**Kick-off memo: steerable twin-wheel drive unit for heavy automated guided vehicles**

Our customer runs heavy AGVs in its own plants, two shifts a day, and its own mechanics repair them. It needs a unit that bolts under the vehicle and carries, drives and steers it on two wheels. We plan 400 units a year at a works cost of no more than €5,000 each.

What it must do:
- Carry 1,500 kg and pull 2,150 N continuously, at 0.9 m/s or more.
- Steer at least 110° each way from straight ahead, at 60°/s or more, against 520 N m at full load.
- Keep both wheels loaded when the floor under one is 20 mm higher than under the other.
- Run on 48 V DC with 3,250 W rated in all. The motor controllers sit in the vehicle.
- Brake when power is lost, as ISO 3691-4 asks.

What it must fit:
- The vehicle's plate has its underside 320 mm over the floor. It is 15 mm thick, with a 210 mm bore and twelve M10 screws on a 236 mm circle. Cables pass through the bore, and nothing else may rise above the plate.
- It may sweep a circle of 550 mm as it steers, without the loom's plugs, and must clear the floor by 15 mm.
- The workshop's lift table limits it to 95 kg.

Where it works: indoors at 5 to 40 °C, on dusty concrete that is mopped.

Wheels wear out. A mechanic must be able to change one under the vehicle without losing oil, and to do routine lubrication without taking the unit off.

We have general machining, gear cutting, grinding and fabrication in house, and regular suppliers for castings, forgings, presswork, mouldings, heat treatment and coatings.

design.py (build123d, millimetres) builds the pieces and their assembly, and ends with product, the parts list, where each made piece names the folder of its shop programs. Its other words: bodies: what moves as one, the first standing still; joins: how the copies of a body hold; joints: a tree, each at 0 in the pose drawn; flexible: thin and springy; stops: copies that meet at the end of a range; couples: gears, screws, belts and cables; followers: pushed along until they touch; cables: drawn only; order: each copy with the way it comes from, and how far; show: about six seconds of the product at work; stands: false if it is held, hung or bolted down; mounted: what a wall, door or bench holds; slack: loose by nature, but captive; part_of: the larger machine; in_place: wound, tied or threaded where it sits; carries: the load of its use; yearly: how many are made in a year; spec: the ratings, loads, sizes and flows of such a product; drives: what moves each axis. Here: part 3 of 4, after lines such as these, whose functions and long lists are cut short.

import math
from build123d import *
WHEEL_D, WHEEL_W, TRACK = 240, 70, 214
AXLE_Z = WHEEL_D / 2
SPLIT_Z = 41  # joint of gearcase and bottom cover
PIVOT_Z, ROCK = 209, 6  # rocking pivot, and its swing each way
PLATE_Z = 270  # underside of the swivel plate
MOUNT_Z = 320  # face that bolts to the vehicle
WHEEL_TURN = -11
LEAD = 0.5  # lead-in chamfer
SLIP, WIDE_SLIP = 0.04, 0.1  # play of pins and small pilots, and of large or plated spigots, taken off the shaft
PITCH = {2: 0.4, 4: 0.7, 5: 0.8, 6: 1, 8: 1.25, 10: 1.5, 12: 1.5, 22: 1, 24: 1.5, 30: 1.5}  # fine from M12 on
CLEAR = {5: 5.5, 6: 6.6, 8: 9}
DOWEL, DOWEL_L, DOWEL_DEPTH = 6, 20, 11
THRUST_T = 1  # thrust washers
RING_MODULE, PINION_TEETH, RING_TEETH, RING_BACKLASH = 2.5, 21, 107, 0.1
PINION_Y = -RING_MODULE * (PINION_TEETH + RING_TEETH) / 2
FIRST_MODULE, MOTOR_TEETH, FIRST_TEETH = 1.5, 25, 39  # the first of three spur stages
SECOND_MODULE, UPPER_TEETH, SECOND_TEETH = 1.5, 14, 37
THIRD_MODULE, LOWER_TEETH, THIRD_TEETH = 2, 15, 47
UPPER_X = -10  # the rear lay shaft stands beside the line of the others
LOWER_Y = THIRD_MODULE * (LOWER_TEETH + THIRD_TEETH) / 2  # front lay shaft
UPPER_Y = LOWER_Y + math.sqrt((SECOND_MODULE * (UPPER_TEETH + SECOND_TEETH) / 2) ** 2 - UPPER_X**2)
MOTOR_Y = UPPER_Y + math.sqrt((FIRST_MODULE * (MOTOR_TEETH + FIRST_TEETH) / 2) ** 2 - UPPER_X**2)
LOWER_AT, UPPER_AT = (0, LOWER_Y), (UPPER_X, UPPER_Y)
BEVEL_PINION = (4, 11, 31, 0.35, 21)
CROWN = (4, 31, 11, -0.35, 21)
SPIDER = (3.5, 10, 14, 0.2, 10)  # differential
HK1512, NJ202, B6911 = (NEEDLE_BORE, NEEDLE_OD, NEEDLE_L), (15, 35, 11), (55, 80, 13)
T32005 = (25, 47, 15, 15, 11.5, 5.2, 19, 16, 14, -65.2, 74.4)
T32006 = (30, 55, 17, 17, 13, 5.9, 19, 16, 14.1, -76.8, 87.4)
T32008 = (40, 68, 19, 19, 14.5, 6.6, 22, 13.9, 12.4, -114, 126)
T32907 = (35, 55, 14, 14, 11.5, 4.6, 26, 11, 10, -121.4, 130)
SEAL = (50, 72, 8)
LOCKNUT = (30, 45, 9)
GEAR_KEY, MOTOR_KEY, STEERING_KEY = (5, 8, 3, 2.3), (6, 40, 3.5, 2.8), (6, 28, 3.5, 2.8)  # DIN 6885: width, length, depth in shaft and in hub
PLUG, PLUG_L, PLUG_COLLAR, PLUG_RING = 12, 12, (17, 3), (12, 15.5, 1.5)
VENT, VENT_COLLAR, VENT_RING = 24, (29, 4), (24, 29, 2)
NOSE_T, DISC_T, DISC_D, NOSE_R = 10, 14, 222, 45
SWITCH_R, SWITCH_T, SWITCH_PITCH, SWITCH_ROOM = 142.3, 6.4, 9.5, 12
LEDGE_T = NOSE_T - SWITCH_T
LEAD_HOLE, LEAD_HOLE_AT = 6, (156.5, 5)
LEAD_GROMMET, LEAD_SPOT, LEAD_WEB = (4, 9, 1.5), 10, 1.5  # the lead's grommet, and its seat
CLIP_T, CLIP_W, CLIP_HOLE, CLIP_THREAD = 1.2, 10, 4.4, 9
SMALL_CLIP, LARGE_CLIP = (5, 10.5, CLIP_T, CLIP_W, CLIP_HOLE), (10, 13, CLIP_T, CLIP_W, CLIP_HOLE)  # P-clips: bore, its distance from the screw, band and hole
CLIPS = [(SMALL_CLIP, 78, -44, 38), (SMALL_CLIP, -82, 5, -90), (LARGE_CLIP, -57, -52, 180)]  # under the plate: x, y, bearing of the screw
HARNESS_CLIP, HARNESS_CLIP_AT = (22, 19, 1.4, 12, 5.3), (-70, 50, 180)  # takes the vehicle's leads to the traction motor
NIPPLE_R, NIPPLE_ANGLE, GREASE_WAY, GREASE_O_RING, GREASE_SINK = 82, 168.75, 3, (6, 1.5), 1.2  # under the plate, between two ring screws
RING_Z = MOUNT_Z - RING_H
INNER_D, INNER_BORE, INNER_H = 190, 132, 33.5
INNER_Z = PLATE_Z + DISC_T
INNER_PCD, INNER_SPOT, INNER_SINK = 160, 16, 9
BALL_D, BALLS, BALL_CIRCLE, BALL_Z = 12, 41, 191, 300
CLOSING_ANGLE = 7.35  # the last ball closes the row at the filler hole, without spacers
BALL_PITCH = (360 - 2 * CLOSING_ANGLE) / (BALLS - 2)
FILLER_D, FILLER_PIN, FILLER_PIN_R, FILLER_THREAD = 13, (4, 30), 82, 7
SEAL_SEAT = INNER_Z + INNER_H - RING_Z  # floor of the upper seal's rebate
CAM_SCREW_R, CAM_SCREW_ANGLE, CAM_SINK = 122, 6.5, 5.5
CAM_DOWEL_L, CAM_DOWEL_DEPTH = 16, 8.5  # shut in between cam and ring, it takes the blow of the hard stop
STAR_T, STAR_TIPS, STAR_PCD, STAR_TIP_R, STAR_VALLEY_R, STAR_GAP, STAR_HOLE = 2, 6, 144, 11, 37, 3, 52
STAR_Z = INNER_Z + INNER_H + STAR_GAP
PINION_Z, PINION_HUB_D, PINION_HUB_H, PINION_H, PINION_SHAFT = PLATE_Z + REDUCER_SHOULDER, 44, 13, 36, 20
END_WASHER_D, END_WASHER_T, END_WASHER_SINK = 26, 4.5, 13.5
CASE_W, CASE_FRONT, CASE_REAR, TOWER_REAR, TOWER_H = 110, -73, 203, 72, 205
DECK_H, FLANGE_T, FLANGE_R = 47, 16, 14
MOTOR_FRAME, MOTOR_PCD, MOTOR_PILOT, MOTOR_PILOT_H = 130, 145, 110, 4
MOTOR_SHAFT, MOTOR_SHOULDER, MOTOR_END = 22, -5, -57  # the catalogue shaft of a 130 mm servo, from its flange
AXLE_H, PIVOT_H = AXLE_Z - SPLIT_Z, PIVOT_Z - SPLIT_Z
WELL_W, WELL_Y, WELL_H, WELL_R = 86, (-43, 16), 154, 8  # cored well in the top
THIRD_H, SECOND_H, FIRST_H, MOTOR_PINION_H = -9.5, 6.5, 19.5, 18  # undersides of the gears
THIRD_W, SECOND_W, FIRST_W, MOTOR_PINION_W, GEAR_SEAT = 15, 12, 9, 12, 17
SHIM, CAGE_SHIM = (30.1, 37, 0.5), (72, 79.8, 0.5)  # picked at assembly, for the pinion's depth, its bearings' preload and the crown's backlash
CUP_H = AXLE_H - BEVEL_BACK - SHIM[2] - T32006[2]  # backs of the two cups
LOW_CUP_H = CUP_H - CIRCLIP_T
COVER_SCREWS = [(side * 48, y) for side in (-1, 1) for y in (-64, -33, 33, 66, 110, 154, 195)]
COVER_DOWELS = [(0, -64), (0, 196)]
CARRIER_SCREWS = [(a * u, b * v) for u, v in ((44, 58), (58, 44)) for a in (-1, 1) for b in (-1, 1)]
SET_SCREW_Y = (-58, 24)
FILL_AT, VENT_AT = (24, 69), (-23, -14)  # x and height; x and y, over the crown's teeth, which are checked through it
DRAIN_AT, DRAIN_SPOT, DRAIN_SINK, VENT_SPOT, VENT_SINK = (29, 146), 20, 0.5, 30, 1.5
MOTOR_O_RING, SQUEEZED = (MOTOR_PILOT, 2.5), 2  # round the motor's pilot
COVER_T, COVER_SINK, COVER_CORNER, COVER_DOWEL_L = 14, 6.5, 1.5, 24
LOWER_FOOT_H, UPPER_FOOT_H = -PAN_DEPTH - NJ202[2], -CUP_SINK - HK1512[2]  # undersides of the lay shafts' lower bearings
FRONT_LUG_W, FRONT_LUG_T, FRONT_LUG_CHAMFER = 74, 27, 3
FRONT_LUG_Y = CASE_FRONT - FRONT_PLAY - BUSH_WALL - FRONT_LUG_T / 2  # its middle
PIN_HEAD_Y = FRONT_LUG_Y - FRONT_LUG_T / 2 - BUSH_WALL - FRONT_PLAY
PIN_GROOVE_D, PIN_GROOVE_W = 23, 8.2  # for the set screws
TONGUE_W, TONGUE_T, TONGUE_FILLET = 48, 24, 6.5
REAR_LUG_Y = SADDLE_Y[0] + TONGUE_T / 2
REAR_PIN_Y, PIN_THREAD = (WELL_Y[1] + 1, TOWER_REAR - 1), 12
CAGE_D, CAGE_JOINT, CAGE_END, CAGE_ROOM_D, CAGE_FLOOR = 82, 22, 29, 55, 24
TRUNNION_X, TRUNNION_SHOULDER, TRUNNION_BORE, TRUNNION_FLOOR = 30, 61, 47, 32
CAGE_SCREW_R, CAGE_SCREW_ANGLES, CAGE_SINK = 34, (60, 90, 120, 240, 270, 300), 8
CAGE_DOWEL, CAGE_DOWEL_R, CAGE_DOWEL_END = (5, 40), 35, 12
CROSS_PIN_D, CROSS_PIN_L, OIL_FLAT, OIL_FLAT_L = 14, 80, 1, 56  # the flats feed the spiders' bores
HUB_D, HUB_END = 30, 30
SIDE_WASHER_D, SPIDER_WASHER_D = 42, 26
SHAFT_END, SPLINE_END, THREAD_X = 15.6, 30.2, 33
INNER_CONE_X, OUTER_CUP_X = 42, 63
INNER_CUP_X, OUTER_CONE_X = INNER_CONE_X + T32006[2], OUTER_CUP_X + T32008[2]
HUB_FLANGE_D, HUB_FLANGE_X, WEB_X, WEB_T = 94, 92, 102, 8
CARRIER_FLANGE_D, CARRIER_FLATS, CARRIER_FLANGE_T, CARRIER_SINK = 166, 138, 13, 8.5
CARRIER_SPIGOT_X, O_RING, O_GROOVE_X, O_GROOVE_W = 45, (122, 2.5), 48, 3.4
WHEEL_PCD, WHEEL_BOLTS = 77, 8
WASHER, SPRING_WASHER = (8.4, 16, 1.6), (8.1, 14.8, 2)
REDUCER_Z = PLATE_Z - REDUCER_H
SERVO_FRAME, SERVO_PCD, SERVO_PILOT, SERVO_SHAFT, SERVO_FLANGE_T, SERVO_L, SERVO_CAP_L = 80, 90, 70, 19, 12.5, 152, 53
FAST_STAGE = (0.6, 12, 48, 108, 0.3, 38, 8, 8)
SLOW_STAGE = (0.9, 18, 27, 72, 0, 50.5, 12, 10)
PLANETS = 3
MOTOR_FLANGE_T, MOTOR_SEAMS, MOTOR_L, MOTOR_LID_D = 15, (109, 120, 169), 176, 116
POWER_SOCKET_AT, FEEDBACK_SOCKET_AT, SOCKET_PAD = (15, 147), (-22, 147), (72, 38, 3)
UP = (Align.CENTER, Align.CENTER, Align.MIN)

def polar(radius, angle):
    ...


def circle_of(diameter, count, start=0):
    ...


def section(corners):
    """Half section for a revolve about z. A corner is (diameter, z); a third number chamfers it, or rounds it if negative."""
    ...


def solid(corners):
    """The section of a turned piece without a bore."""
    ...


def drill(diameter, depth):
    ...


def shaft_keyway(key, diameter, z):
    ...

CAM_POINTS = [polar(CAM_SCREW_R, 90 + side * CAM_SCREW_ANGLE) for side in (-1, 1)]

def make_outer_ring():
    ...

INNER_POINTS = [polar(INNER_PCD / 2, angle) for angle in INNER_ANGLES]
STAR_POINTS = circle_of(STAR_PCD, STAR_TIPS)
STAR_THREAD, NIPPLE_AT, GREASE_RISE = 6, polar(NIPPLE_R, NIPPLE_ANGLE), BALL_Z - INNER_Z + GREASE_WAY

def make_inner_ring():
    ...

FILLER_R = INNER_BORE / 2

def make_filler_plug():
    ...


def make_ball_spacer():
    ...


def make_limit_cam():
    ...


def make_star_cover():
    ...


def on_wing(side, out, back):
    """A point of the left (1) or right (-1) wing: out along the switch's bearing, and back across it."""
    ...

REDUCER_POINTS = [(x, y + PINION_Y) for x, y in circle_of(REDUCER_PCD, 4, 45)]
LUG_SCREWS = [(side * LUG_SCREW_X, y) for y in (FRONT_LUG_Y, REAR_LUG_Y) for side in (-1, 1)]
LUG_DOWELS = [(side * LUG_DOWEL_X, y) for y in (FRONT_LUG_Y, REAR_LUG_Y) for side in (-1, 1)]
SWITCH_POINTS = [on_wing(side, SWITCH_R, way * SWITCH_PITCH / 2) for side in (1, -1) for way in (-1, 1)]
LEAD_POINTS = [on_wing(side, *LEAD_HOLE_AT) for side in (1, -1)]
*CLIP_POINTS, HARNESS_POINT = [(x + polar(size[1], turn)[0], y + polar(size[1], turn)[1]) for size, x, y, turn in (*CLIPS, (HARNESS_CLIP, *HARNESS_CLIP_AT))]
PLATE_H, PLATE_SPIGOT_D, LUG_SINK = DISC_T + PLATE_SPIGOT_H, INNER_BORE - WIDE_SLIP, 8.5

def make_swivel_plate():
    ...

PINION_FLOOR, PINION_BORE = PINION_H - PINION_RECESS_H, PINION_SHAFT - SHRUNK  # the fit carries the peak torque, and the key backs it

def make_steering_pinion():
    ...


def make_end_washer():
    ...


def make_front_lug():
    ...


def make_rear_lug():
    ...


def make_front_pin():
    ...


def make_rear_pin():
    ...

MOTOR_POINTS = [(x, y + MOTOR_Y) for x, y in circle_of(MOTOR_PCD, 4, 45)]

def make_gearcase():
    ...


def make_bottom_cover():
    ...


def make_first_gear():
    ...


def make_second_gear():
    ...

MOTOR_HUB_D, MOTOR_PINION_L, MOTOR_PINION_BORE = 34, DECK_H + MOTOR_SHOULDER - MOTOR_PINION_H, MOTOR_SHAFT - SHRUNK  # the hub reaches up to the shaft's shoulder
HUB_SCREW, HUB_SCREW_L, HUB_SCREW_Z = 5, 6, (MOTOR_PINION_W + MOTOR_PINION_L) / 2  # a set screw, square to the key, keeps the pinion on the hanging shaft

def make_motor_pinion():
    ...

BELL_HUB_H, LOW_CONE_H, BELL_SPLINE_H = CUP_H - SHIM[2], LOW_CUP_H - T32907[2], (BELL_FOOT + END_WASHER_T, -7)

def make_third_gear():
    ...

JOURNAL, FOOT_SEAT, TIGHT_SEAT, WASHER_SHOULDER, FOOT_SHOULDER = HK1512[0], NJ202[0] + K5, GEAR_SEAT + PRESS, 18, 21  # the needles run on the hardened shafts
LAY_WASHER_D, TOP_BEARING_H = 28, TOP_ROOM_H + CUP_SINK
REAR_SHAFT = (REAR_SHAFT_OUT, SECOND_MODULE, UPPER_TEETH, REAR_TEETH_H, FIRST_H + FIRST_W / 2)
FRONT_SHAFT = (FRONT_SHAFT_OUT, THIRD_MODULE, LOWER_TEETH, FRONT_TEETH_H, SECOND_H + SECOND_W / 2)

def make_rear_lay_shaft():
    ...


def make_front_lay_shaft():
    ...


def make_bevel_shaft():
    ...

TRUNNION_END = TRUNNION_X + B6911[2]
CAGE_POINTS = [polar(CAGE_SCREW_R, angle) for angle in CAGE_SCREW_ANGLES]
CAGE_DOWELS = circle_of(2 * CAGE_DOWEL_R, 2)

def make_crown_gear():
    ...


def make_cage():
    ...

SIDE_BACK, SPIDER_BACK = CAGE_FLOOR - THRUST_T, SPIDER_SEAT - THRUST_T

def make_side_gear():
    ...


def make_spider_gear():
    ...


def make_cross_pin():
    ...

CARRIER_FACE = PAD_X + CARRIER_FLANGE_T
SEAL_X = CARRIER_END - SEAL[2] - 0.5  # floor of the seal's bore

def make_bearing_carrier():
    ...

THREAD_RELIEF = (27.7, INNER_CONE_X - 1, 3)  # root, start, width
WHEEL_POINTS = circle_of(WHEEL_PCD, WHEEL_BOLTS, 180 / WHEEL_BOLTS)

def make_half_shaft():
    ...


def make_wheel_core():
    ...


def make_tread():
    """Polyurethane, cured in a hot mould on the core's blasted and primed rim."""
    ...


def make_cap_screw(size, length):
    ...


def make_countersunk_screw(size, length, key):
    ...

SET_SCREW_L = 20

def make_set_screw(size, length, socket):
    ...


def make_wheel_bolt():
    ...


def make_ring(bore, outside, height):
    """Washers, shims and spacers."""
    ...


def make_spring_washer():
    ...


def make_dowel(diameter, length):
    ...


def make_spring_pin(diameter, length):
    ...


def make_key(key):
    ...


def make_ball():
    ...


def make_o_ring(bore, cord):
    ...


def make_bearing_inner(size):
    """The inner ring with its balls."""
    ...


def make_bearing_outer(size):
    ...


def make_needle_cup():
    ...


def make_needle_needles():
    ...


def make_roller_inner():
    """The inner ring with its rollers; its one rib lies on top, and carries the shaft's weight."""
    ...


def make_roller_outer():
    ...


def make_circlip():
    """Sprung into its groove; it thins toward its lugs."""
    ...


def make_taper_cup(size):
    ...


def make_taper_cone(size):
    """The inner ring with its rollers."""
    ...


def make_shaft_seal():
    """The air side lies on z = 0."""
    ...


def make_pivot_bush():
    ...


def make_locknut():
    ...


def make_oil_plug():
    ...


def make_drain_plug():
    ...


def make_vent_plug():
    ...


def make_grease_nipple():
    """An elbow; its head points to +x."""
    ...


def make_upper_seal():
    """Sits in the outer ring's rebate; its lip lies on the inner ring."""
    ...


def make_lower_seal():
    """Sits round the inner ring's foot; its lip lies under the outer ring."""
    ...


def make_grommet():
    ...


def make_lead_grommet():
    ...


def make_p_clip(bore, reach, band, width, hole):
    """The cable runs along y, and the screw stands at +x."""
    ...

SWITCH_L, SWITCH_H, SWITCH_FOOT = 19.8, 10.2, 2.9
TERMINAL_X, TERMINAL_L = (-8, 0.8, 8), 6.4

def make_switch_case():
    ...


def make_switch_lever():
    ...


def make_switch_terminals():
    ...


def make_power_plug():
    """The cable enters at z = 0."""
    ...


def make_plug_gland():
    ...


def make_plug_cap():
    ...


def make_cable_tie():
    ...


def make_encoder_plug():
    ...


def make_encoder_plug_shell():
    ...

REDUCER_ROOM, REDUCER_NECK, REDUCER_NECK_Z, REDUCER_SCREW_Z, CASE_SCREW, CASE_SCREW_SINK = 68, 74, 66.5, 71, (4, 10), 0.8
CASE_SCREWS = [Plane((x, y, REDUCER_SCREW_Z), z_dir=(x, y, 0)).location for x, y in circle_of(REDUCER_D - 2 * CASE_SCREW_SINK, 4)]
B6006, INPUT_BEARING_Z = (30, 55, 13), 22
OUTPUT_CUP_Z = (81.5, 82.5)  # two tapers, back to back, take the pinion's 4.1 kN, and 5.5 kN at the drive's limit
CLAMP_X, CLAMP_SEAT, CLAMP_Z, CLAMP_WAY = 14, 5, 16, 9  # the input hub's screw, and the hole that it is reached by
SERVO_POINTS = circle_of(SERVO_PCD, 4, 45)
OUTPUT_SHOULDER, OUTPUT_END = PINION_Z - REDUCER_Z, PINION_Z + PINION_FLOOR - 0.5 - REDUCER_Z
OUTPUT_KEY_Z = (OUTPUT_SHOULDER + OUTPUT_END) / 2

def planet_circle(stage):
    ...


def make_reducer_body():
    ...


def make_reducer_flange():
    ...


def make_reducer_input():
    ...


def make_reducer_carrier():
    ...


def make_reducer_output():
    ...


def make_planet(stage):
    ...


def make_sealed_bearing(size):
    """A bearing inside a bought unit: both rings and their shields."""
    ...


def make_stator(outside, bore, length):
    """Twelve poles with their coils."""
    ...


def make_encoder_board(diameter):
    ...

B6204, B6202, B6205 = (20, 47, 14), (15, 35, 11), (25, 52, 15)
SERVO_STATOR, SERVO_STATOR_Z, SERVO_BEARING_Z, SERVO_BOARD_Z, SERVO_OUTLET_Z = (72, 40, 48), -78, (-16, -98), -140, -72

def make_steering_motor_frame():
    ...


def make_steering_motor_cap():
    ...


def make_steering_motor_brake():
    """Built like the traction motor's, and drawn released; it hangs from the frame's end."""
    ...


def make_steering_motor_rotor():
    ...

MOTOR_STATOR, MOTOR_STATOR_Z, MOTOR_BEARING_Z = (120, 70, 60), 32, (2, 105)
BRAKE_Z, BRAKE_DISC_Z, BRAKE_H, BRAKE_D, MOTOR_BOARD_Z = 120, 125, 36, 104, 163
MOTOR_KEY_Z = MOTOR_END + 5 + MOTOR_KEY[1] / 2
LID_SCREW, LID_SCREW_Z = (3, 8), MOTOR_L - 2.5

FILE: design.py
LID_SCREWS = [Rot(0, 0, 90 * k) * Pos(MOTOR_FRAME / 2 - 4.5, -35, LID_SCREW_Z) for k in range(4)]


def motor_outline(z, seam=0.0):
    with BuildSketch(Plane.XY.offset(z)) as outline:
        Rectangle(MOTOR_FRAME - 2 * seam, MOTOR_FRAME - 2 * seam)
        with GridLocations(MOTOR_FRAME - 6, MOTOR_FRAME - 6, 2, 2):
            Circle(22 + seam, mode=Mode.SUBTRACT)
        fillet(outline.vertices(), 2.5)
    return outline.sketch


def motor_shell(start, end):
    """A length of the housing, with the seam under it."""
    extrude(motor_outline(start, 0.5), 0.6)
    extrude(motor_outline(start + 0.6), end - start - 0.6)


def make_traction_motor_frame():
    with BuildPart() as frame:
        with BuildSketch():
            RectangleRounded(MOTOR_FRAME, MOTOR_FRAME, FLANGE_R)
        extrude(amount=MOTOR_FLANGE_T)
        chamfer(frame.edges().group_by(Axis.Z)[0], LEAD)
        extrude(motor_outline(MOTOR_FLANGE_T), MOTOR_SEAMS[0] - MOTOR_FLANGE_T)
        motor_shell(*MOTOR_SEAMS[:2])
        revolve(solid([(MOTOR_PILOT - SLIP, -MOTOR_PILOT_H, LEAD), (MOTOR_PILOT - SLIP, 0)]), Axis.Z)
        revolve(solid([(B6205[0] + 0.2, -MOTOR_PILOT_H), (B6205[0] + 0.2, MOTOR_BEARING_Z[0]), (B6205[1], MOTOR_BEARING_Z[0]), (B6205[1], MOTOR_BEARING_Z[0] + B6205[2]), (MOTOR_STATOR[0], MOTOR_BEARING_Z[0] + B6205[2]),
                       (MOTOR_STATOR[0], MOTOR_BEARING_Z[1]), (B6204[1], MOTOR_BEARING_Z[1]), (B6204[1], MOTOR_SEAMS[1])]), Axis.Z, mode=Mode.SUBTRACT)
        with Locations(*[(x, y - MOTOR_Y, MOTOR_FLANGE_T) for x, y in MOTOR_POINTS]):
            drill(CLEAR[8], MOTOR_FLANGE_T)
    return frame.part


def make_traction_motor_cover():
    with BuildPart() as cover:
        motor_shell(*MOTOR_SEAMS[1:])
        motor_shell(MOTOR_SEAMS[2], MOTOR_L)
        revolve(solid([(MOTOR_LID_D, MOTOR_L), (MOTOR_LID_D - 2, MOTOR_L + 1)]), Axis.Z)
        with Locations((0, 0, MOTOR_L - 3)):
            drill(MOTOR_LID_D + 2, MOTOR_L - 3 - MOTOR_SEAMS[1])
        with Locations(*LID_SCREWS):
            Cylinder(3, MOTOR_L - LID_SCREW_Z, align=UP, mode=Mode.SUBTRACT)
            drill(*LID_SCREW)
        with BuildSketch(Plane((-1, MOTOR_FRAME / 2, POWER_SOCKET_AT[1]), x_dir=(1, 0, 0), z_dir=(0, 1, 0))):
            RectangleRounded(*SOCKET_PAD[:2], 4)
        extrude(amount=SOCKET_PAD[2])
    return cover.part


def make_traction_motor_rotor():
    low, high = MOTOR_STATOR_Z, MOTOR_STATOR_Z + MOTOR_STATOR[2]
    with BuildPart() as rotor:
        revolve(solid([(MOTOR_SHAFT, MOTOR_END, LEAD), (MOTOR_SHAFT, MOTOR_SHOULDER), (B6205[0], MOTOR_SHOULDER), (B6205[0], MOTOR_BEARING_Z[0] + B6205[2]), (31, MOTOR_BEARING_Z[0] + B6205[2]), (31, low),
                       (MOTOR_STATOR[1] - 1, low), (MOTOR_STATOR[1] - 1, high), (26, high), (26, MOTOR_BEARING_Z[1]), (B6204[0], MOTOR_BEARING_Z[1]), (B6204[0], BRAKE_DISC_Z),
                       (80, BRAKE_DISC_Z), (80, BRAKE_DISC_Z + 6), (18, BRAKE_DISC_Z + 6), (18, BRAKE_Z + BRAKE_H), (8, BRAKE_Z + BRAKE_H), (8, MOTOR_BOARD_Z - 2.5)]), Axis.Z)
        extrude(shaft_keyway(MOTOR_KEY, MOTOR_SHAFT, MOTOR_KEY_Z), MOTOR_KEY[0], mode=Mode.SUBTRACT)
    return rotor.part


def make_traction_motor_brake():
    """Friction plate, armature and magnet body with its coil's groove, drawn released; three posts carry the encoder."""
    with BuildPart() as brake:
        revolve(section([(40, BRAKE_Z), (BRAKE_D, BRAKE_Z), (BRAKE_D, BRAKE_Z + BRAKE_H, 1), (28, BRAKE_Z + BRAKE_H), (28, BRAKE_DISC_Z + 6.1), (84, BRAKE_DISC_Z + 6.1), (84, BRAKE_DISC_Z - 0.1), (40, BRAKE_DISC_Z - 0.1)]), Axis.Z)
        revolve(section([(46, BRAKE_DISC_Z + 11), (76, BRAKE_DISC_Z + 11), (76, BRAKE_Z + BRAKE_H - 5), (46, BRAKE_Z + BRAKE_H - 5)]), Axis.Z, mode=Mode.SUBTRACT)
        with Locations(*[(x, y, BRAKE_Z + BRAKE_H) for x, y in circle_of(42, 3)]):
            Cylinder(2.5, MOTOR_BOARD_Z - BRAKE_Z - BRAKE_H, align=UP)
    return brake.part


SOCKET_FACE = SOCKET_PAD[2] + 3  # the sockets count from the motor's side


def socket_flange(width):
    with BuildSketch(Plane.XY.offset(SOCKET_PAD[2])) as outline:
        RectangleRounded(width, width, 3)
    extrude(outline.sketch, SOCKET_FACE - SOCKET_PAD[2])
    with Locations((0, 0, SOCKET_FACE)):
        with GridLocations(width - 7, width - 7, 2, 2):
            Cylinder(2.5, 2, align=UP)


def make_power_socket():
    with BuildPart() as socket:
        socket_flange(36)
        thread = [(29 - k % 2 * 1.4, 10 + k) for k in range(17)]
        revolve(section([(25, SOCKET_FACE), (27, SOCKET_FACE), (27, 9), *thread, (27.6, 27), (25, 27)]), Axis.Z)
        with Locations((0, 0, SOCKET_FACE)):
            Cylinder(12.5, 7, align=UP)
            with PolarLocations(7, 4, 45):
                Cylinder(1.8, 18, align=UP)
    return socket.part


ELBOW_D, ELBOW_OUT, ELBOW_DROP, ELBOW_SPINE, ELBOW_SEAL = 22, 25, 21, 9, (17, 21.6, 1.5)


def make_feedback_socket():
    """A mitred elbow with a flat spine."""
    back, drop = ELBOW_D / 2 + 0.3, ELBOW_DROP - ELBOW_SEAL[2]
    with BuildPart() as socket:
        with BuildLine():
            Polyline((0, 0, SOCKET_FACE), (0, 0, ELBOW_OUT), (0, -drop, ELBOW_OUT))
        with BuildSketch(Plane.XY.offset(SOCKET_FACE)):
            Circle(ELBOW_D / 2)
        sweep(transition=Transition.RIGHT)
        with BuildSketch(Plane.YZ):
            Polygon((0, SOCKET_FACE), (back, SOCKET_FACE), (back, ELBOW_OUT + back), (-drop / 2, ELBOW_OUT + back), (-drop / 2, ELBOW_OUT), (0, ELBOW_OUT), align=None)
        extrude(amount=ELBOW_SPINE / 2, both=True)
        fillet(socket.edges().filter_by(Axis.X).group_by(Axis.Z)[-1].sort_by(Axis.Y)[-1], 0.9)
        socket_flange(26)
    return socket.part


def make_feedback_nut():
    with BuildPart() as nut:
        revolve(section([(0, 0), (21, 0), (21, 4), (19.5, 4), (19.5, 6), (21.5, 6), (21.5, 13, LEAD), (17, 13), (17, 5), (0, 5)]), Axis.Z)
    return nut.part


# ======== Where things stand
def meshed(turn, count, mate, toward):
    """How far a gear is turned to mesh with one of count teeth, which is turned by turn and sees it toward that bearing."""
    return toward + 180 + 180 / mate - (turn - toward) * count / mate


def planets(stage, carrier):
    """Places of a stage's planets in the reducer, and the turn of its sun."""
    _, sun_teeth, planet, ring, _, z, _, _ = stage
    bearings = [carrier + 360 * k / PLANETS for k in range(PLANETS)]
    turns = [a - a * ring / planet for a in bearings]
    return [Location((*polar(planet_circle(stage) / 2, a), z), (0, 0, t)) for a, t in zip(bearings, turns)], meshed(turns[0], planet, sun_teeth, carrier + 180)


def at(x, y, z, turn=0):
    return Location((x, y, z), (0, 0, turn))


def each(points, z):
    return [at(x, y, z) for x, y in points]


def pointing(origin, way, x_dir=None):
    return Plane(origin, x_dir=x_dir, z_dir=way).location


FLIP = Rot(180, 0, 0)
KEYED = Rot(0, 90, 0)  # lays a key along z, on the +x side
CASE = at(0, 0, SPLIT_Z)
AXLE = at(0, 0, AXLE_Z) * Rot(WHEEL_TURN, 0, 0)
SIDES = [AXLE * Rot(0, 0, 180) * Rot(0, -90, 0), AXLE * Rot(0, -90, 0)]  # z outward: left, right
CARRIERS = [pointing((0, 0, AXLE_Z), (side, 0, 0), (0, 0, 1)) for side in (1, -1)]
SPIDERS = [AXLE * turn * Rot(0, 0, 180 / SPIDER[1]) for turn in (Location(), FLIP)]
THIRD_TURN = 180 / BEVEL_PINION[1] - WHEEL_TURN * CROWN[1] / BEVEL_PINION[1]
LOWER_TURN = meshed(THIRD_TURN, THIRD_TEETH, LOWER_TEETH, 90)
UPPER_TURN = meshed(LOWER_TURN, SECOND_TEETH, UPPER_TEETH, math.degrees(math.atan2(UPPER_Y - LOWER_Y, UPPER_X)))
MOTOR_TURN = meshed(UPPER_TURN, FIRST_TEETH, MOTOR_TEETH, math.degrees(math.atan2(MOTOR_Y - UPPER_Y, -UPPER_X)))
THIRD, LOWER, UPPER = at(0, 0, SPLIT_Z, THIRD_TURN), at(*LOWER_AT, SPLIT_Z, LOWER_TURN), at(*UPPER_AT, SPLIT_Z, UPPER_TURN)
MOTOR = at(0, MOTOR_Y, SPLIT_Z + DECK_H)
ROTOR = MOTOR * Rot(0, 0, MOTOR_TURN)
MOTOR_PINION = ROTOR * at(0, 0, MOTOR_SHOULDER - MOTOR_PINION_L)
POWER_SOCKET, FEEDBACK_SOCKET = (MOTOR * pointing((x, MOTOR_FRAME / 2, z), (0, 1, 0), (-1, 0, 0)) for x, z in (POWER_SOCKET_AT, FEEDBACK_SOCKET_AT))
PINION_TURN = meshed(0, RING_TEETH, PINION_TEETH, -90)
SLOW_PLANETS, CARRIER_TURN = planets(SLOW_STAGE, PINION_TURN)
FAST_PLANETS, INPUT_TURN = planets(FAST_STAGE, CARRIER_TURN)
REDUCER = at(0, PINION_Y, REDUCER_Z)
OUTPUT = REDUCER * Rot(0, 0, PINION_TURN)
FRONT_LUG, REAR_LUG = (pointing((0, y, PIVOT_Z), (0, -1, 0), (1, 0, 0)) for y in (FRONT_LUG_Y, REAR_LUG_Y))
BALL_ANGLES = [0, *(CLOSING_ANGLE + BALL_PITCH * k for k in range(BALLS - 1))]
SPACER_ANGLES = [a + BALL_PITCH / 2 for a in BALL_ANGLES[1:-1]]
SWITCHES = [pointing((*on_wing(side, SWITCH_R, 0), PLATE_Z + (NOSE_T if side > 0 else LEDGE_T)), (0, 0, -side), (*on_wing(side, 0, -1), 0)) for side in (1, -1)]
FILLER, DRAIN, BREATHER = CASE * pointing((FILL_AT[0], CASE_FRONT, FILL_AT[1]), (0, -1, 0)), CASE * at(*DRAIN_AT, DRAIN_SINK - COVER_T) * FLIP, CASE * at(*VENT_AT, WELL_H - VENT_SINK)
TIE_Z = 300  # a tie inside the ring binds the encoder cable to the three that are clipped
POWER_PLUG_AT, POWER_PLUG_WAY = (98, -142, 307), (-0.18, -0.8, -0.57)
ENCODER_PLUG_AT, ENCODER_PLUG_WAY = (106, -136, 273), (-0.05, -0.31, -0.95)
POWER_PLUG = pointing(POWER_PLUG_AT, POWER_PLUG_WAY, Vector(POWER_PLUG_WAY).cross(Vector(1, 0, 0)))
ENCODER_PLUG = pointing(ENCODER_PLUG_AT, ENCODER_PLUG_WAY, Vector(ENCODER_PLUG_WAY).cross(Vector(on_wing(1, 1, 0))))

if __name__ == "__main__":
    m2x10, m4x10, m5x10, m5x35 = make_cap_screw(2, 10), make_cap_screw(4, 10), make_cap_screw(5, 10), make_cap_screw(5, 35)
    m6x20, m6x50 = make_cap_screw(6, 20), make_cap_screw(6, 50)
    m8x20, m8x25, m8x35 = make_cap_screw(8, 20), make_cap_screw(8, 25), make_cap_screw(8, 35)
    ball, spacer, dowel, bush = make_ball(), make_ball_spacer(), make_dowel(DOWEL, DOWEL_L), make_pivot_bush()
    end_washer, end_screw, key = make_end_washer(), make_countersunk_screw(6, 16, 4), make_key(GEAR_KEY)
    bolt, washer, spring_washer, set_screw = make_wheel_bolt(), make_ring(*WASHER), make_spring_washer(), make_set_screw(8, SET_SCREW_L, 6)
    star_spacer, plug_ring, case_screw, lid_screw = make_ring(5.3, 10, STAR_GAP), make_ring(*PLUG_RING), make_countersunk_screw(*CASE_SCREW, 2.5), make_cap_screw(*LID_SCREW)
    switch_case, switch_lever, switch_terminals = make_switch_case(), make_switch_lever(), make_switch_terminals()
    fast_planet, slow_planet = make_planet(FAST_STAGE), make_planet(SLOW_STAGE)
    output_cup, output_cone, cover_dowel = make_taper_cup(T32005), make_taper_cone(T32005), make_dowel(DOWEL, COVER_DOWEL_L)
    needle_cup, needles, lay_washer, shim = make_needle_cup(), make_needle_needles(), make_ring(JOURNAL + 0.1, LAY_WASHER_D, THRUST_T), make_ring(*SHIM)

    cage_outer, cage_inner, cage_dowel = make_bearing_outer(B6911), make_bearing_inner(B6911), make_dowel(*CAGE_DOWEL)
    side_gear, spider = make_side_gear(), make_spider_gear()
    side_washer, spider_washer = make_ring(HUB_D + 0.1, SIDE_WASHER_D, THRUST_T), make_ring(CROSS_PIN_D + 0.1, SPIDER_WASHER_D, THRUST_T)
    carrier, half_shaft, core, tread = make_bearing_carrier(), make_half_shaft(), make_wheel_core(), make_tread()
    inner_cup, inner_cone, outer_cup, outer_cone = make_taper_cup(T32006), make_taper_cone(T32006), make_taper_cup(T32008), make_taper_cone(T32008)
    seal, o_ring, locknut, cage_shim = make_shaft_seal(), make_o_ring(*O_RING), make_locknut(), make_ring(*CAGE_SHIM)
    lead_grommet, lead_clip, tie = make_lead_grommet(), make_p_clip(*SMALL_CLIP), make_cable_tie()
    clips = [at(x, y, PLATE_Z, turn) * FLIP for _, x, y, turn in CLIPS]
    needle_bearings = [CASE * at(*LOWER_AT, TOP_BEARING_H), CASE * at(*UPPER_AT, TOP_BEARING_H), CASE * at(*UPPER_AT, UPPER_FOOT_H)]
    output_bearings = [REDUCER * at(0, 0, OUTPUT_CUP_Z[0]) * FLIP, REDUCER * at(0, 0, OUTPUT_CUP_Z[1])]
    bolt_seats = [side * place for side in SIDES for place in each(WHEEL_POINTS, WEB_X + WEB_T)]
    shaft_ends = [OUTPUT * at(0, 0, OUTPUT_SHOULDER + PINION_FLOOR), THIRD * at(0, 0, BELL_SPLINE_H[0]) * FLIP]
    assembly = Compound(children=[
        at(0, 0, RING_Z) * make_outer_ring(),  # Outer ring-1
        at(0, CAM_SCREW_R, RING_Z) * make_limit_cam(),  # Limit cam-1
        *[place * m5x35 for place in each(CAM_POINTS, MOUNT_Z - CAM_SINK)],  # Cam screw
        at(0, CAM_SCREW_R, RING_Z - CAM_DOWEL_L / 2) * make_dowel(DOWEL, CAM_DOWEL_L),  # Cam dowel-1
        at(0, 0, RING_Z + SEAL_SEAT) * make_upper_seal(),  # Upper ring seal-1
        at(0, 0, INNER_Z) * make_inner_ring(),  # Inner ring-1
        at(0, 0, INNER_Z) * make_lower_seal(),  # Lower ring seal-1
        *[at(*polar(BALL_CIRCLE / 2, a), BALL_Z) * ball for a in BALL_ANGLES],  # Ball
        *[at(*polar(BALL_CIRCLE / 2 * math.cos(math.radians(BALL_PITCH / 2)), a), BALL_Z, a) * Rot(90, 0, 0) * spacer for a in SPACER_ANGLES],  # Ball spacer
        pointing((FILLER_R, 0, BALL_Z), (1, 0, 0), (0, 0, 1)) * make_filler_plug(),  # Filler plug-1
        at(FILLER_PIN_R, 0, INNER_Z + INNER_H - FILLER_PIN[1]) * make_spring_pin(*FILLER_PIN),  # Filler pin-1
        at(*NIPPLE_AT, PLATE_Z, NIPPLE_ANGLE) * FLIP * make_grease_nipple(),  # Grease nipple-1
        at(*NIPPLE_AT, INNER_Z - GREASE_SINK / 2) * make_o_ring(*GREASE_O_RING),  # Grease O-ring-1
        *[place * m8x35 for place in each(INNER_POINTS, INNER_Z + INNER_H - INNER_SINK)],  # Ring screw
        *[place * star_spacer for place in each(STAR_POINTS, STAR_Z - STAR_GAP)],  # Star spacer
        at(0, 0, STAR_Z) * make_star_cover(),  # Star cover-1
        *[place * m5x10 for place in each(STAR_POINTS, STAR_Z + STAR_T)],  # Star screw
        at(0, 0, STAR_Z) * make_grommet(),  # Grommet-1
        at(0, 0, PLATE_Z) * make_swivel_plate(),  # Swivel plate-1
        *[place * switch_case for place in SWITCHES],  # Limit switch case
        *[place * switch_lever for place in SWITCHES],  # Limit switch lever
        *[place * switch_terminals for place in SWITCHES],  # Limit switch terminals
        *[place * m2x10 for place in each(SWITCH_POINTS, PLATE_Z + NOSE_T)],  # Switch screw
        *[place * lead_grommet for place in each(LEAD_POINTS, PLATE_Z + LEAD_WEB)],  # Lead grommet
        *[place * lead_clip for place in clips[:2]],  # Lead clip
        clips[2] * make_p_clip(*LARGE_CLIP),  # Power cable clip-1
        *[place * FLIP * m4x10 for place in each(CLIP_POINTS, PLATE_Z - 2 * CLIP_T)],  # Clip screw
        at(*HARNESS_CLIP_AT[:2], PLATE_Z, HARNESS_CLIP_AT[2]) * FLIP * make_p_clip(*HARNESS_CLIP),  # Harness clip-1
        at(*HARNESS_POINT, PLATE_Z - 2 * HARNESS_CLIP[2]) * FLIP * m5x10,  # Harness clip screw-1
        POWER_PLUG * make_power_plug(),  # Power plug body-1
        POWER_PLUG * make_plug_gland(),  # Power plug gland-1
        POWER_PLUG * make_plug_cap(),  # Power plug cap-1
        pointing((81.5, -93.5, 343), (0.56, -0.75, -0.35), (0.8, 0.6, 0)) * tie,  # Cable tie-1
        at(0, 0, TIE_Z) * tie,  # Cable tie-2
        ENCODER_PLUG * make_encoder_plug(),  # Encoder plug body-1
        ENCODER_PLUG * make_encoder_plug_shell(),  # Encoder plug shell-1
        REDUCER * make_reducer_body(),  # Reducer body-1
        REDUCER * make_reducer_flange(),  # Reducer flange-1
        REDUCER * at(0, 0, INPUT_BEARING_Z) * make_sealed_bearing(B6006),  # Reducer input bearing-1
        *[place * output_cup for place in output_bearings],  # Reducer output cup
        *[place * output_cone for place in output_bearings],  # Reducer output cone
        *[REDUCER * place * case_screw for place in CASE_SCREWS],  # Reducer case screw
        REDUCER * make_reducer_input(),  # Reducer input-1
        REDUCER * pointing((CLAMP_X, CLAMP_SEAT, CLAMP_Z), (0, 1, 0)) * make_cap_screw(5, 16),  # Clamp screw-1
        *[REDUCER * place * fast_planet for place in FAST_PLANETS],  # Reducer fast planet
        REDUCER * Rot(0, 0, CARRIER_TURN) * make_reducer_carrier(),  # Reducer carrier-1
        *[REDUCER * place * slow_planet for place in SLOW_PLANETS],  # Reducer slow planet
        OUTPUT * make_reducer_output(),  # Reducer output-1
        *[place * m6x20 for place in each(REDUCER_POINTS, PLATE_Z + NOSE_T)],  # Reducer screw
        OUTPUT * at(PINION_SHAFT / 2 - STEERING_KEY[2], 0, OUTPUT_KEY_Z) * KEYED * make_key(STEERING_KEY),  # Steering key-1
        OUTPUT * at(0, 0, OUTPUT_SHOULDER) * make_steering_pinion(),  # Steering pinion-1
        *[place * end_washer for place in shaft_ends],  # End washer
        *[place * at(0, 0, END_WASHER_T) * end_screw for place in shaft_ends],  # End screw
        REDUCER * make_steering_motor_frame(),  # Steering motor frame-1
        REDUCER * make_steering_motor_cap(),  # Steering motor cap-1
        REDUCER * make_steering_motor_brake(),  # Steering motor brake-1
        REDUCER * at(0, 0, SERVO_STATOR_Z) * make_stator(*SERVO_STATOR),  # Steering motor stator-1
        REDUCER * at(0, 0, SERVO_BEARING_Z[0]) * make_sealed_bearing(B6204),  # Steering motor front bearing-1
        REDUCER * at(0, 0, SERVO_BEARING_Z[1]) * make_sealed_bearing(B6202),  # Steering motor rear bearing-1
        REDUCER * at(0, 0, SERVO_BOARD_Z) * FLIP * make_encoder_board(50),  # Steering motor encoder-1
        REDUCER * make_steering_motor_rotor(),  # Steering motor rotor-1
        *[REDUCER * place * FLIP * m6x20 for place in each(SERVO_POINTS, -SERVO_FLANGE_T)],  # Steering motor screw
        FRONT_LUG * make_front_lug(),  # Front lug-1
        REAR_LUG * make_rear_lug(),  # Rear lug-1
        *[lug * turn * at(0, 0, t / 2) * bush for lug, t in ((FRONT_LUG, FRONT_LUG_T), (REAR_LUG, TONGUE_T)) for turn in (Location(), FLIP)],  # Pivot bush
        *[place * m8x20 for place in each(LUG_SCREWS, PLATE_Z + DISC_T - LUG_SINK)],  # Lug screw
        *[place * dowel for place in each(LUG_DOWELS, PLATE_Z - DOWEL_L / 2)],  # Lug dowel
        pointing((0, PIN_HEAD_Y, PIVOT_Z), (0, 1, 0)) * make_front_pin(),  # Front pin-1
        pointing((0, REAR_PIN_Y[0], PIVOT_Z), (0, 1, 0)) * make_rear_pin(),  # Rear pin-1
        *[at(0, y, PIVOT_Z + PIN_GROOVE_D / 2 + SET_SCREW_L) * set_screw for y in SET_SCREW_Y],  # Set screw
        CASE * make_gearcase(),  # Gearcase-1
        CASE * make_bottom_cover(),  # Bottom cover-1
        *[CASE * place * FLIP * m6x20 for place in each(COVER_SCREWS, COVER_SINK - COVER_T)],  # Cover screw
        *[CASE * place * cover_dowel for place in each(COVER_DOWELS, 0.5 - COVER_T)],  # Cover dowel
        *[place * plug_ring for place in (FILLER, DRAIN)],  # Plug ring
        FILLER * at(0, 0, PLUG_RING[2]) * make_oil_plug(),  # Oil plug-1
        DRAIN * at(0, 0, PLUG_RING[2]) * make_drain_plug(),  # Drain plug-1
        BREATHER * make_ring(*VENT_RING),  # Vent ring-1
        BREATHER * at(0, 0, VENT_RING[2]) * make_vent_plug(),  # Vent plug-1
        MOTOR * at(0, 0, -SQUEEZED / 2) * make_o_ring(*MOTOR_O_RING),  # Motor O-ring-1
        MOTOR * make_traction_motor_frame(),  # Traction motor frame-1
        MOTOR * make_traction_motor_cover(),  # Traction motor cover-1
        *[MOTOR * place * lid_screw for place in LID_SCREWS],  # Traction motor lid screw
        MOTOR * at(0, 0, MOTOR_STATOR_Z) * make_stator(*MOTOR_STATOR),  # Traction motor stator-1
        MOTOR * at(0, 0, MOTOR_BEARING_Z[0]) * make_sealed_bearing(B6205),  # Traction motor front bearing-1
        MOTOR * at(0, 0, MOTOR_BEARING_Z[1]) * make_sealed_bearing(B6204),  # Traction motor rear bearing-1
        MOTOR * make_traction_motor_brake(),  # Traction motor brake-1
        MOTOR * at(0, 0, MOTOR_BOARD_Z) * make_encoder_board(52),  # Traction motor encoder-1
        POWER_SOCKET * make_power_socket(),  # Traction motor power socket-1
        FEEDBACK_SOCKET * make_feedback_socket(),  # Traction motor feedback socket-1
        FEEDBACK_SOCKET * pointing((0, -ELBOW_DROP, ELBOW_OUT), (0, -1, 0)) * make_feedback_nut(),  # Traction motor feedback nut-1
        FEEDBACK_SOCKET * pointing((0, -ELBOW_DROP, ELBOW_OUT), (0, 1, 0)) * make_ring(*ELBOW_SEAL),  # Traction motor feedback seal-1
        ROTOR * make_traction_motor_rotor(),  # Traction motor rotor-1
        *[place * m8x25 for place in each(MOTOR_POINTS, SPLIT_Z + DECK_H + MOTOR_FLANGE_T)],  # Traction motor screw
        ROTOR * at(MOTOR_SHAFT / 2 - MOTOR_KEY[2], 0, MOTOR_KEY_Z) * KEYED * make_key(MOTOR_KEY),  # Traction key-1
        MOTOR_PINION * make_motor_pinion(),  # Motor pinion-1
        MOTOR_PINION * pointing((0, MOTOR_SHAFT / 2 + HUB_SCREW_L, HUB_SCREW_Z), (0, 1, 0)) * make_set_screw(HUB_SCREW, HUB_SCREW_L, 3),  # Pinion set screw-1
        UPPER * make_rear_lay_shaft(),  # Rear lay shaft-1
        UPPER * at(0, 0, FIRST_H) * make_first_gear(),  # First gear-1
        LOWER * make_front_lay_shaft(),  # Front lay shaft-1
        LOWER * at(0, 0, SECOND_H) * make_second_gear(),  # Second gear-1
        *[place * at(GEAR_SEAT / 2 - GEAR_KEY[2], 0, shaft[4]) * KEYED * key for place, shaft in ((LOWER, FRONT_SHAFT), (UPPER, REAR_SHAFT))],  # Gear key
        *[place * needle_cup for place in needle_bearings],  # Needle bearing cup
        *[place * needles for place in needle_bearings],  # Needle bearing rollers
        *[UPPER * at(0, 0, h) * lay_washer for h in (FIRST_H + FIRST_W, 0)],  # Lay shaft washer
        CASE * at(*LOWER_AT, LOWER_FOOT_H) * make_roller_outer(),  # Foot bearing outer ring-1
        CASE * at(*LOWER_AT, LOWER_FOOT_H) * make_roller_inner(),  # Foot bearing inner ring-1
        THIRD * at(0, 0, AXLE_H) * FLIP * make_bevel_shaft(),  # Bevel shaft-1
        THIRD * make_third_gear(),  # Third gear-1
        CASE * at(0, 0, CUP_H) * make_taper_cup(T32006),  # Upper bevel cup-1
        CASE * at(0, 0, CUP_H) * make_taper_cone(T32006),  # Upper bevel cone-1
        CASE * at(0, 0, LOW_CUP_H) * make_circlip(),  # Bevel circlip-1
        CASE * at(0, 0, LOW_CUP_H) * FLIP * make_taper_cup(T32907),  # Lower bevel cup-1
        CASE * at(0, 0, LOW_CUP_H) * FLIP * make_taper_cone(T32907),  # Lower bevel cone-1
        *[CASE * at(0, 0, h) * shim for h in (CUP_H + T32006[2], BELL_HUB_H)],  # Bearing shim
        SIDES[0] * make_cage(),  # Cage-1
        SIDES[1] * make_crown_gear(),  # Crown gear-1
        *[SIDES[0] * place * m6x50 for place in each(CAGE_POINTS, CAGE_END - CAGE_SINK)],  # Cage screw
        *[SIDES[0] * place * cage_dowel for place in each(CAGE_DOWELS, CAGE_DOWEL_END - CAGE_DOWEL[1])],  # Cage dowel
        AXLE * make_cross_pin(),  # Cross pin-1
        *[place * spider for place in SPIDERS],  # Spider gear
        *[place * at(0, 0, SPIDER_BACK) * spider_washer for place in SPIDERS],  # Spider washer
        *[side * side_gear for side in SIDES],  # Side gear
        *[side * at(0, 0, SIDE_BACK) * side_washer for side in SIDES],  # Side washer
        *[side * at(0, 0, TRUNNION_X) * cage_outer for side in SIDES],  # Cage bearing outer ring
        *[side * at(0, 0, TRUNNION_X) * cage_inner for side in SIDES],  # Cage bearing inner ring
        *[side * at(0, 0, TRUNNION_END) * cage_shim for side in CARRIERS],  # Cage shim
        *[side * carrier for side in CARRIERS],  # Bearing carrier
        *[side * place * m8x20 for side in CARRIERS for place in each(CARRIER_SCREWS, CARRIER_FACE - CARRIER_SINK)],  # Carrier screw
        *[side * at(0, 0, O_GROOVE_X + O_GROOVE_W / 2) * o_ring for side in CARRIERS],  # Carrier O-ring
        *[side * at(0, 0, INNER_CUP_X) * FLIP * inner_cup for side in CARRIERS],  # Inner axle cup
        *[side * at(0, 0, INNER_CUP_X) * FLIP * inner_cone for side in CARRIERS],  # Inner axle cone
        *[side * at(0, 0, OUTER_CUP_X) * outer_cup for side in CARRIERS],  # Outer axle cup
        *[side * at(0, 0, OUTER_CUP_X) * outer_cone for side in CARRIERS],  # Outer axle cone
        *[side * at(0, 0, SEAL_X + SEAL[2]) * FLIP * seal for side in CARRIERS],  # Shaft seal
        *[side * half_shaft for side in SIDES],  # Half shaft
        *[side * at(0, 0, INNER_CONE_X - LOCKNUT[2]) * locknut for side in SIDES],  # Locknut
        *[side * at(0, 0, TRACK / 2) * core for side in SIDES],  # Wheel core
        *[side * at(0, 0, TRACK / 2) * tread for side in SIDES],  # Tread
        *[place * washer for place in bolt_seats],  # Wheel washer
        *[place * at(0, 0, WASHER[2]) * spring_washer for place in bolt_seats],  # Spring washer
        *[place * at(0, 0, WASHER[2] + SPRING_WASHER[2]) * bolt for place in bolt_seats],  # Wheel bolt
    ])


# ======== The product
def copies(name, last, first=1):
    return [f"{name}-{k}" for k in range(first, last + 1)]


def made(name, material, finish, **more):
    return {name: {"folder": name.lower().replace(" ", "_"), "material": material, "finish": finish, **more}}


def unit(bought, parts):
    """The parts of a bought unit: material, finish, grams and threads."""
    return {name: {"bought": bought, "material": material, "finish": finish, "grams": grams, **({"threads": threads[0]} if threads else {})}
            for name, (material, finish, grams, *threads) in parts.items()}


def thread(size, start, end, male=False):
    return {"male": male, "d": size, "pitch": PITCH[size], "from": list(start), "to": list(end)}


def taper(name, label, cup_grams, cone_grams):
    return unit(f"taper roller bearing {label}", {f"{name} cup": (BEARING_STEEL, GROUND, cup_grams), f"{name} cone": (BEARING_STEEL, GROUND, cone_grams)})


def hinge(name, on, moves, point, axis, **more):
    return {"name": name, "type": "hinge", "on": on, "moves": moves, "at": list(point), "axis": list(axis), **more}


def couple(follows, drive, ratio, follower, driver, **more):
    return {"follows": follows, "drive": drive, "ratio": ratio, "between": [follower, driver], **more}


def put(names, way=None, travel=60):
    names = [names] if isinstance(names, str) else list(names)
    return {"put": names, "from": list(way), "travel": travel} if way else {"put": names}


def group(name, *steps):
    return {"group": name, "steps": list(steps)}


def way_of(place, local=(0, 0, 1)):
    return tuple((place * Location(local)).position - place.position)


def filled(name, angle):
    """A ball or spacer goes in at the filler hole and is pushed round the race."""
    return {"put": [name], "turn": {"at": [0, 0, BALL_Z], "axis": [0, 0, 1], "angle": -angle}, "from": [-1, 0, 0], "travel": 45}


def cable(diameter, finish, *points, on="swivel", end=None):
    """A cable on a body, through points; at each it follows the circle through its neighbours."""
    spots = [Vector(p) for p in points]
    legs = [b - a for a, b in zip(spots, spots[1:])]
    ways = [legs[0], *(a / a.length**2 + b / b.length**2 for a, b in zip(legs, legs[1:])), legs[-1]]
    return {"d": diameter, "finish": finish, "through": [[end if end and p is spots[-1] else on, [round(v, 1) for v in p], [round(v, 2) for v in w.normalized()]] for p, w in zip(spots, ways)]}


def lead_start(side):
    """Where a switch lead's sheath begins, under its wing."""
    return (*on_wing(side, LEAD_HOLE_AT[0] - 4, LEAD_HOLE_AT[1] + 12), PLATE_Z - 7)


def clipped(size, x, y, turn):
    """Where a cable enters a P-clip and leaves it, on its way to the middle."""
    ends = [(x + a, y + b, PLATE_Z - CLIP_T - size[0] / 2) for a, b in circle_of(CLIP_W, 2, turn + 90)]
    return sorted(ends, key=lambda end: -math.hypot(*end[:2]))


def switch_cores(side):
    hole = on_wing(side, *LEAD_HOLE_AT)
    return [cable(1.4, colour, (*on_wing(side, SWITCH_R + SWITCH_FOOT + TERMINAL_L - 1, -x), PLATE_Z + NOSE_T - 1.6), (*on_wing(side, LEAD_HOLE_AT[0] - 1, (LEAD_HOLE_AT[1] - x) / 2), PLATE_Z + NOSE_T - 2.5),
                  (hole[0] + a, hole[1] + b, PLATE_Z + LEDGE_T), (hole[0] + a, hole[1] + b, PLATE_Z - 2), lead_start(side))
            for (a, b), x, colour in zip(circle_of(1.7, 3), TERMINAL_X, CORE_COLOURS)]


def bare_cores(start, ends):
    return [cable(1.4, colour, start, end) for colour, end in zip(CORE_COLOURS, ends)]


GEAR_STEEL, ALLOY_STEEL, BEARING_STEEL, IRON, ALUMINIUM = "case-hardening steel 16MnCr5", "alloy steel 42CrMo4", "bearing steel 100Cr6", "ductile iron", "aluminium 6061-T6"
GROUND, BLACKENED, BLACK, NICKEL, ZINC = "ground steel", "blackened steel", "#18181a paint", "nickel", "zinc steel"
CORE_COLOURS = ("white plastic", "#2f7fd8 plastic", "grey plastic")
X, Y, Z = (1, 0, 0), (0, 1, 0), (0, 0, 1)
MINUS_X, MINUS_Y, MINUS_Z = (-1, 0, 0), (0, -1, 0), (0, 0, -1)
OUTWARD = {1: X, 2: MINUS_X}
INWARD = {1: MINUS_X, 2: X}
PLUG_THREADS, VENT_THREADS = ([thread(size, (0, 0, 0), (0, 0, -PLUG_L), male=True)] for size in (PLUG, VENT))
SLOW_RATIO, FAST_RATIO = (1 + stage[3] / stage[1] for stage in (SLOW_STAGE, FAST_STAGE))
STEER_RATIO = RING_TEETH / PINION_TEETH * SLOW_RATIO * FAST_RATIO
TRACTION_RATIO = FIRST_TEETH / MOTOR_TEETH * SECOND_TEETH / UPPER_TEETH * THIRD_TEETH / LOWER_TEETH * CROWN[1] / BEVEL_PINION[1]
SERVO_TORQUE, MOTOR_TORQUE, MOTOR_SPEED, EFFICIENCY = 2.39, 7.96, 3000 * 6, 0.9  # N m, degrees a second
LOAD_KG = 1500
SCRUB = TRACK / WHEEL_D  # each wheel's turn for a degree of steering on the spot
STEERING_MOTOR = [f"Steering motor {part}-1" for part in ("frame", "cap", "stator", "front bearing", "rear bearing", "brake", "encoder")]
TRACTION_MOTOR = [*(f"Traction motor {part}-1" for part in ("frame", "cover", "stator", "front bearing", "rear bearing", "brake", "encoder", "power socket", "feedback socket", "feedback seal",
                                                            "feedback nut")), *copies("Traction motor lid screw", len(LID_SCREWS))]
REDUCER_CASE = ["Reducer body-1", "Reducer flange-1", "Reducer input bearing-1", *copies("Reducer output cup", 2), *copies("Reducer case screw", len(CASE_SCREWS))]
REDUCER_GEARS = ["Reducer input-1", "Reducer carrier-1", "Reducer output-1", *copies("Reducer output cone", 2), *copies("Reducer fast planet", PLANETS), *copies("Reducer slow planet", PLANETS)]
POWER_PLUG_PARTS, ENCODER_PLUG_PARTS = [f"Power plug {part}-1" for part in ("body", "gland", "cap")], ["Encoder plug body-1", "Encoder plug shell-1"]
CLIP_COPIES = [*copies("Lead clip", 2), "Power cable clip-1"]
OUTLET_Y = PINION_Y + SERVO_FRAME / 2 + 6
ROW = [*zip(BALL_ANGLES, copies("Ball", BALLS)), *zip(SPACER_ANGLES, copies("Ball spacer", len(SPACER_ANGLES)))]
TETHER = [(POWER_PLUG * Pos(r, 0, z)).position for r, z in ((3.5, 75), (11, 77), (20, 76), (25, 69), (21, 61), (11.5, 58.5))]  # the cord that keeps the plug's cap
LEAD_ENDS = [(130, -154, 291), (139, -164, 295)]  # where the switch leads' sheaths end


def wheel_set(name, k):
    return copies(name, WHEEL_BOLTS * k, WHEEL_BOLTS * (k - 1) + 1)


def wheel_body(k):
    return [*(f"{name}-{k}" for name in ("Half shaft", "Side gear", "Locknut", "Inner axle cone", "Outer axle cone", "Wheel core", "Tread")),
            *wheel_set("Wheel washer", k), *wheel_set("Spring washer", k), *wheel_set("Wheel bolt", k)]


def lay_shaft_steps(name, k, place, gear, *more):
    """Each shaft goes in alone, from below, and its teeth slide into those of the one before."""
    return [group(f"{name} lay shaft", put(f"{name.title()} lay shaft-1"), put(f"Gear key-{k}", way_of(place, X), 20), put(gear, Z), *more), put(f"@{name} lay shaft", MINUS_Z, 70)]


def needle_bearing(k):
    return [f"Needle bearing cup-{k}", f"Needle bearing rollers-{k}"]


def axle_steps(k):
    return [group(f"axle {k}", put(f"Bearing carrier-{k}"), put([f"Outer axle cup-{k}", f"Outer axle cone-{k}"], OUTWARD[k]), put(f"Shaft seal-{k}", OUTWARD[k]),
                  put(f"Half shaft-{k}", OUTWARD[k], 100), put([f"Inner axle cup-{k}", f"Inner axle cone-{k}"], INWARD[k]),
                  *(put(f"{name}-{k}", INWARD[k]) for name in ("Locknut", "Cage shim", "Carrier O-ring"))),
            put(f"@axle {k}", OUTWARD[k]), put(copies("Carrier screw", 8 * k, 8 * k - 7), OUTWARD[k])]


def wheel_steps(k):
    return [group(f"wheel {k}", put(f"Wheel core-{k}"), put(f"Tread-{k}", OUTWARD[k], 80)), put(f"@wheel {k}", OUTWARD[k]),  # the tread comes on in its mould
            *(put(wheel_set(name, k), OUTWARD[k]) for name in ("Wheel washer", "Spring washer", "Wheel bolt"))]


product = {
    "name": "Twin-wheel AGV steering drive unit",
    "yearly": 400,
    "part_of": "automated guided vehicle",
    "stands": False,
    "mounted": ["Outer ring-1"],
    "pieces": {
        **made("Outer ring", ALLOY_STEEL, "#45423f blackened steel"),
        **made("Inner ring", ALLOY_STEEL, "#45423f blackened steel"),
        **made("Filler plug", ALLOY_STEEL, BLACKENED),
        **made("Ball spacer", "acetal (POM)", "white plastic"),
        **made("Limit cam", "steel C45", NICKEL),
        **made("Star cover", "steel DC01", NICKEL),
        **made("Swivel plate", "structural steel S355", BLACK),
        **made("Steering pinion", GEAR_STEEL, "steel"),
        **made("End washer", "steel C45", NICKEL),
        **made("Front lug", "steel C45", NICKEL),
        **made("Rear lug", "steel C45", NICKEL),
        **made("Front pin", ALLOY_STEEL, NICKEL),
        **made("Rear pin", ALLOY_STEEL, "steel"),
        **made("Gearcase", IRON, BLACK),
        **made("Bottom cover", "structural steel S355", BLACK),
        **made("Motor pinion", GEAR_STEEL, "steel"),
        **made("First gear", GEAR_STEEL, "steel"),
        **made("Second gear", GEAR_STEEL, "steel"),
        **made("Third gear", ALLOY_STEEL, "steel"),
        **made("Rear lay shaft", GEAR_STEEL, "steel"),
        **made("Front lay shaft", GEAR_STEEL, "steel"),
        **made("Bevel shaft", GEAR_STEEL, "steel"),
        **made("Crown gear", GEAR_STEEL, "steel"),
        **made("Cage", IRON, "cast iron"),
        **made("Side gear", GEAR_STEEL, "steel"),
        **made("Spider gear", GEAR_STEEL, "steel"),
        **made("Cross pin", GEAR_STEEL, "steel"),
        **made("Bearing carrier", IRON, BLACK),

        **made("Half shaft", ALLOY_STEEL, "steel", threads=[thread(LOCKNUT[0], (0, 0, THREAD_X), (0, 0, THREAD_RELIEF[1]), male=True)]),
        **made("Wheel core", IRON, NICKEL),
        **made("Tread", "rubber PU", "#232c5e plastic"),  # polyurethane rubber of 95 Shore A, as for load wheels
        **unit("servo motor 80 mm, 48 V 750 W, 2.39 N m, 3000 rpm, at most 152 long, with 24 V spring brake of 2.4 N m and 17-bit multi-turn encoder", {
            "Steering motor frame": (ALUMINIUM, "#222325 paint", 560), "Steering motor cap": (ALUMINIUM, "#222325 paint", 390), "Steering motor stator": ("copper", "copper", 1150),
            "Steering motor front bearing": (BEARING_STEEL, GROUND, 105), "Steering motor rear bearing": (BEARING_STEEL, GROUND, 45), "Steering motor encoder": ("FR4", "green plastic", 10),
            "Steering motor brake": ("steel C45", ZINC, 390), "Steering motor rotor": ("steel C45", "steel", 725)}),
        **unit("servo motor 130 mm, 48 V 2500 W, 7.96 N m, 3000 rpm, shaft 22 x 57 with oil seal, 75 A power socket, 24 V spring brake and encoder", {
            "Traction motor frame": (ALUMINIUM, BLACK, 1700), "Traction motor cover": (ALUMINIUM, BLACK, 700), "Traction motor stator": ("copper", "copper", 3400),
            "Traction motor front bearing": (BEARING_STEEL, GROUND, 130), "Traction motor rear bearing": (BEARING_STEEL, GROUND, 105), "Traction motor brake": ("steel C45", ZINC, 1600),
            "Traction motor encoder": ("FR4", "green plastic", 10), "Traction motor power socket": (ALUMINIUM, "#3a3b38 paint", 45), "Traction motor feedback socket": ("zinc", BLACK, 60),
            "Traction motor feedback nut": ("brass C360", NICKEL, 20), "Traction motor feedback seal": ("rubber FKM", "#c0392b rubber", 0.4), "Traction motor lid screw": ("zinc steel", ZINC, 0.8),
            "Traction motor rotor": ("steel C45", "steel", 2570)}),
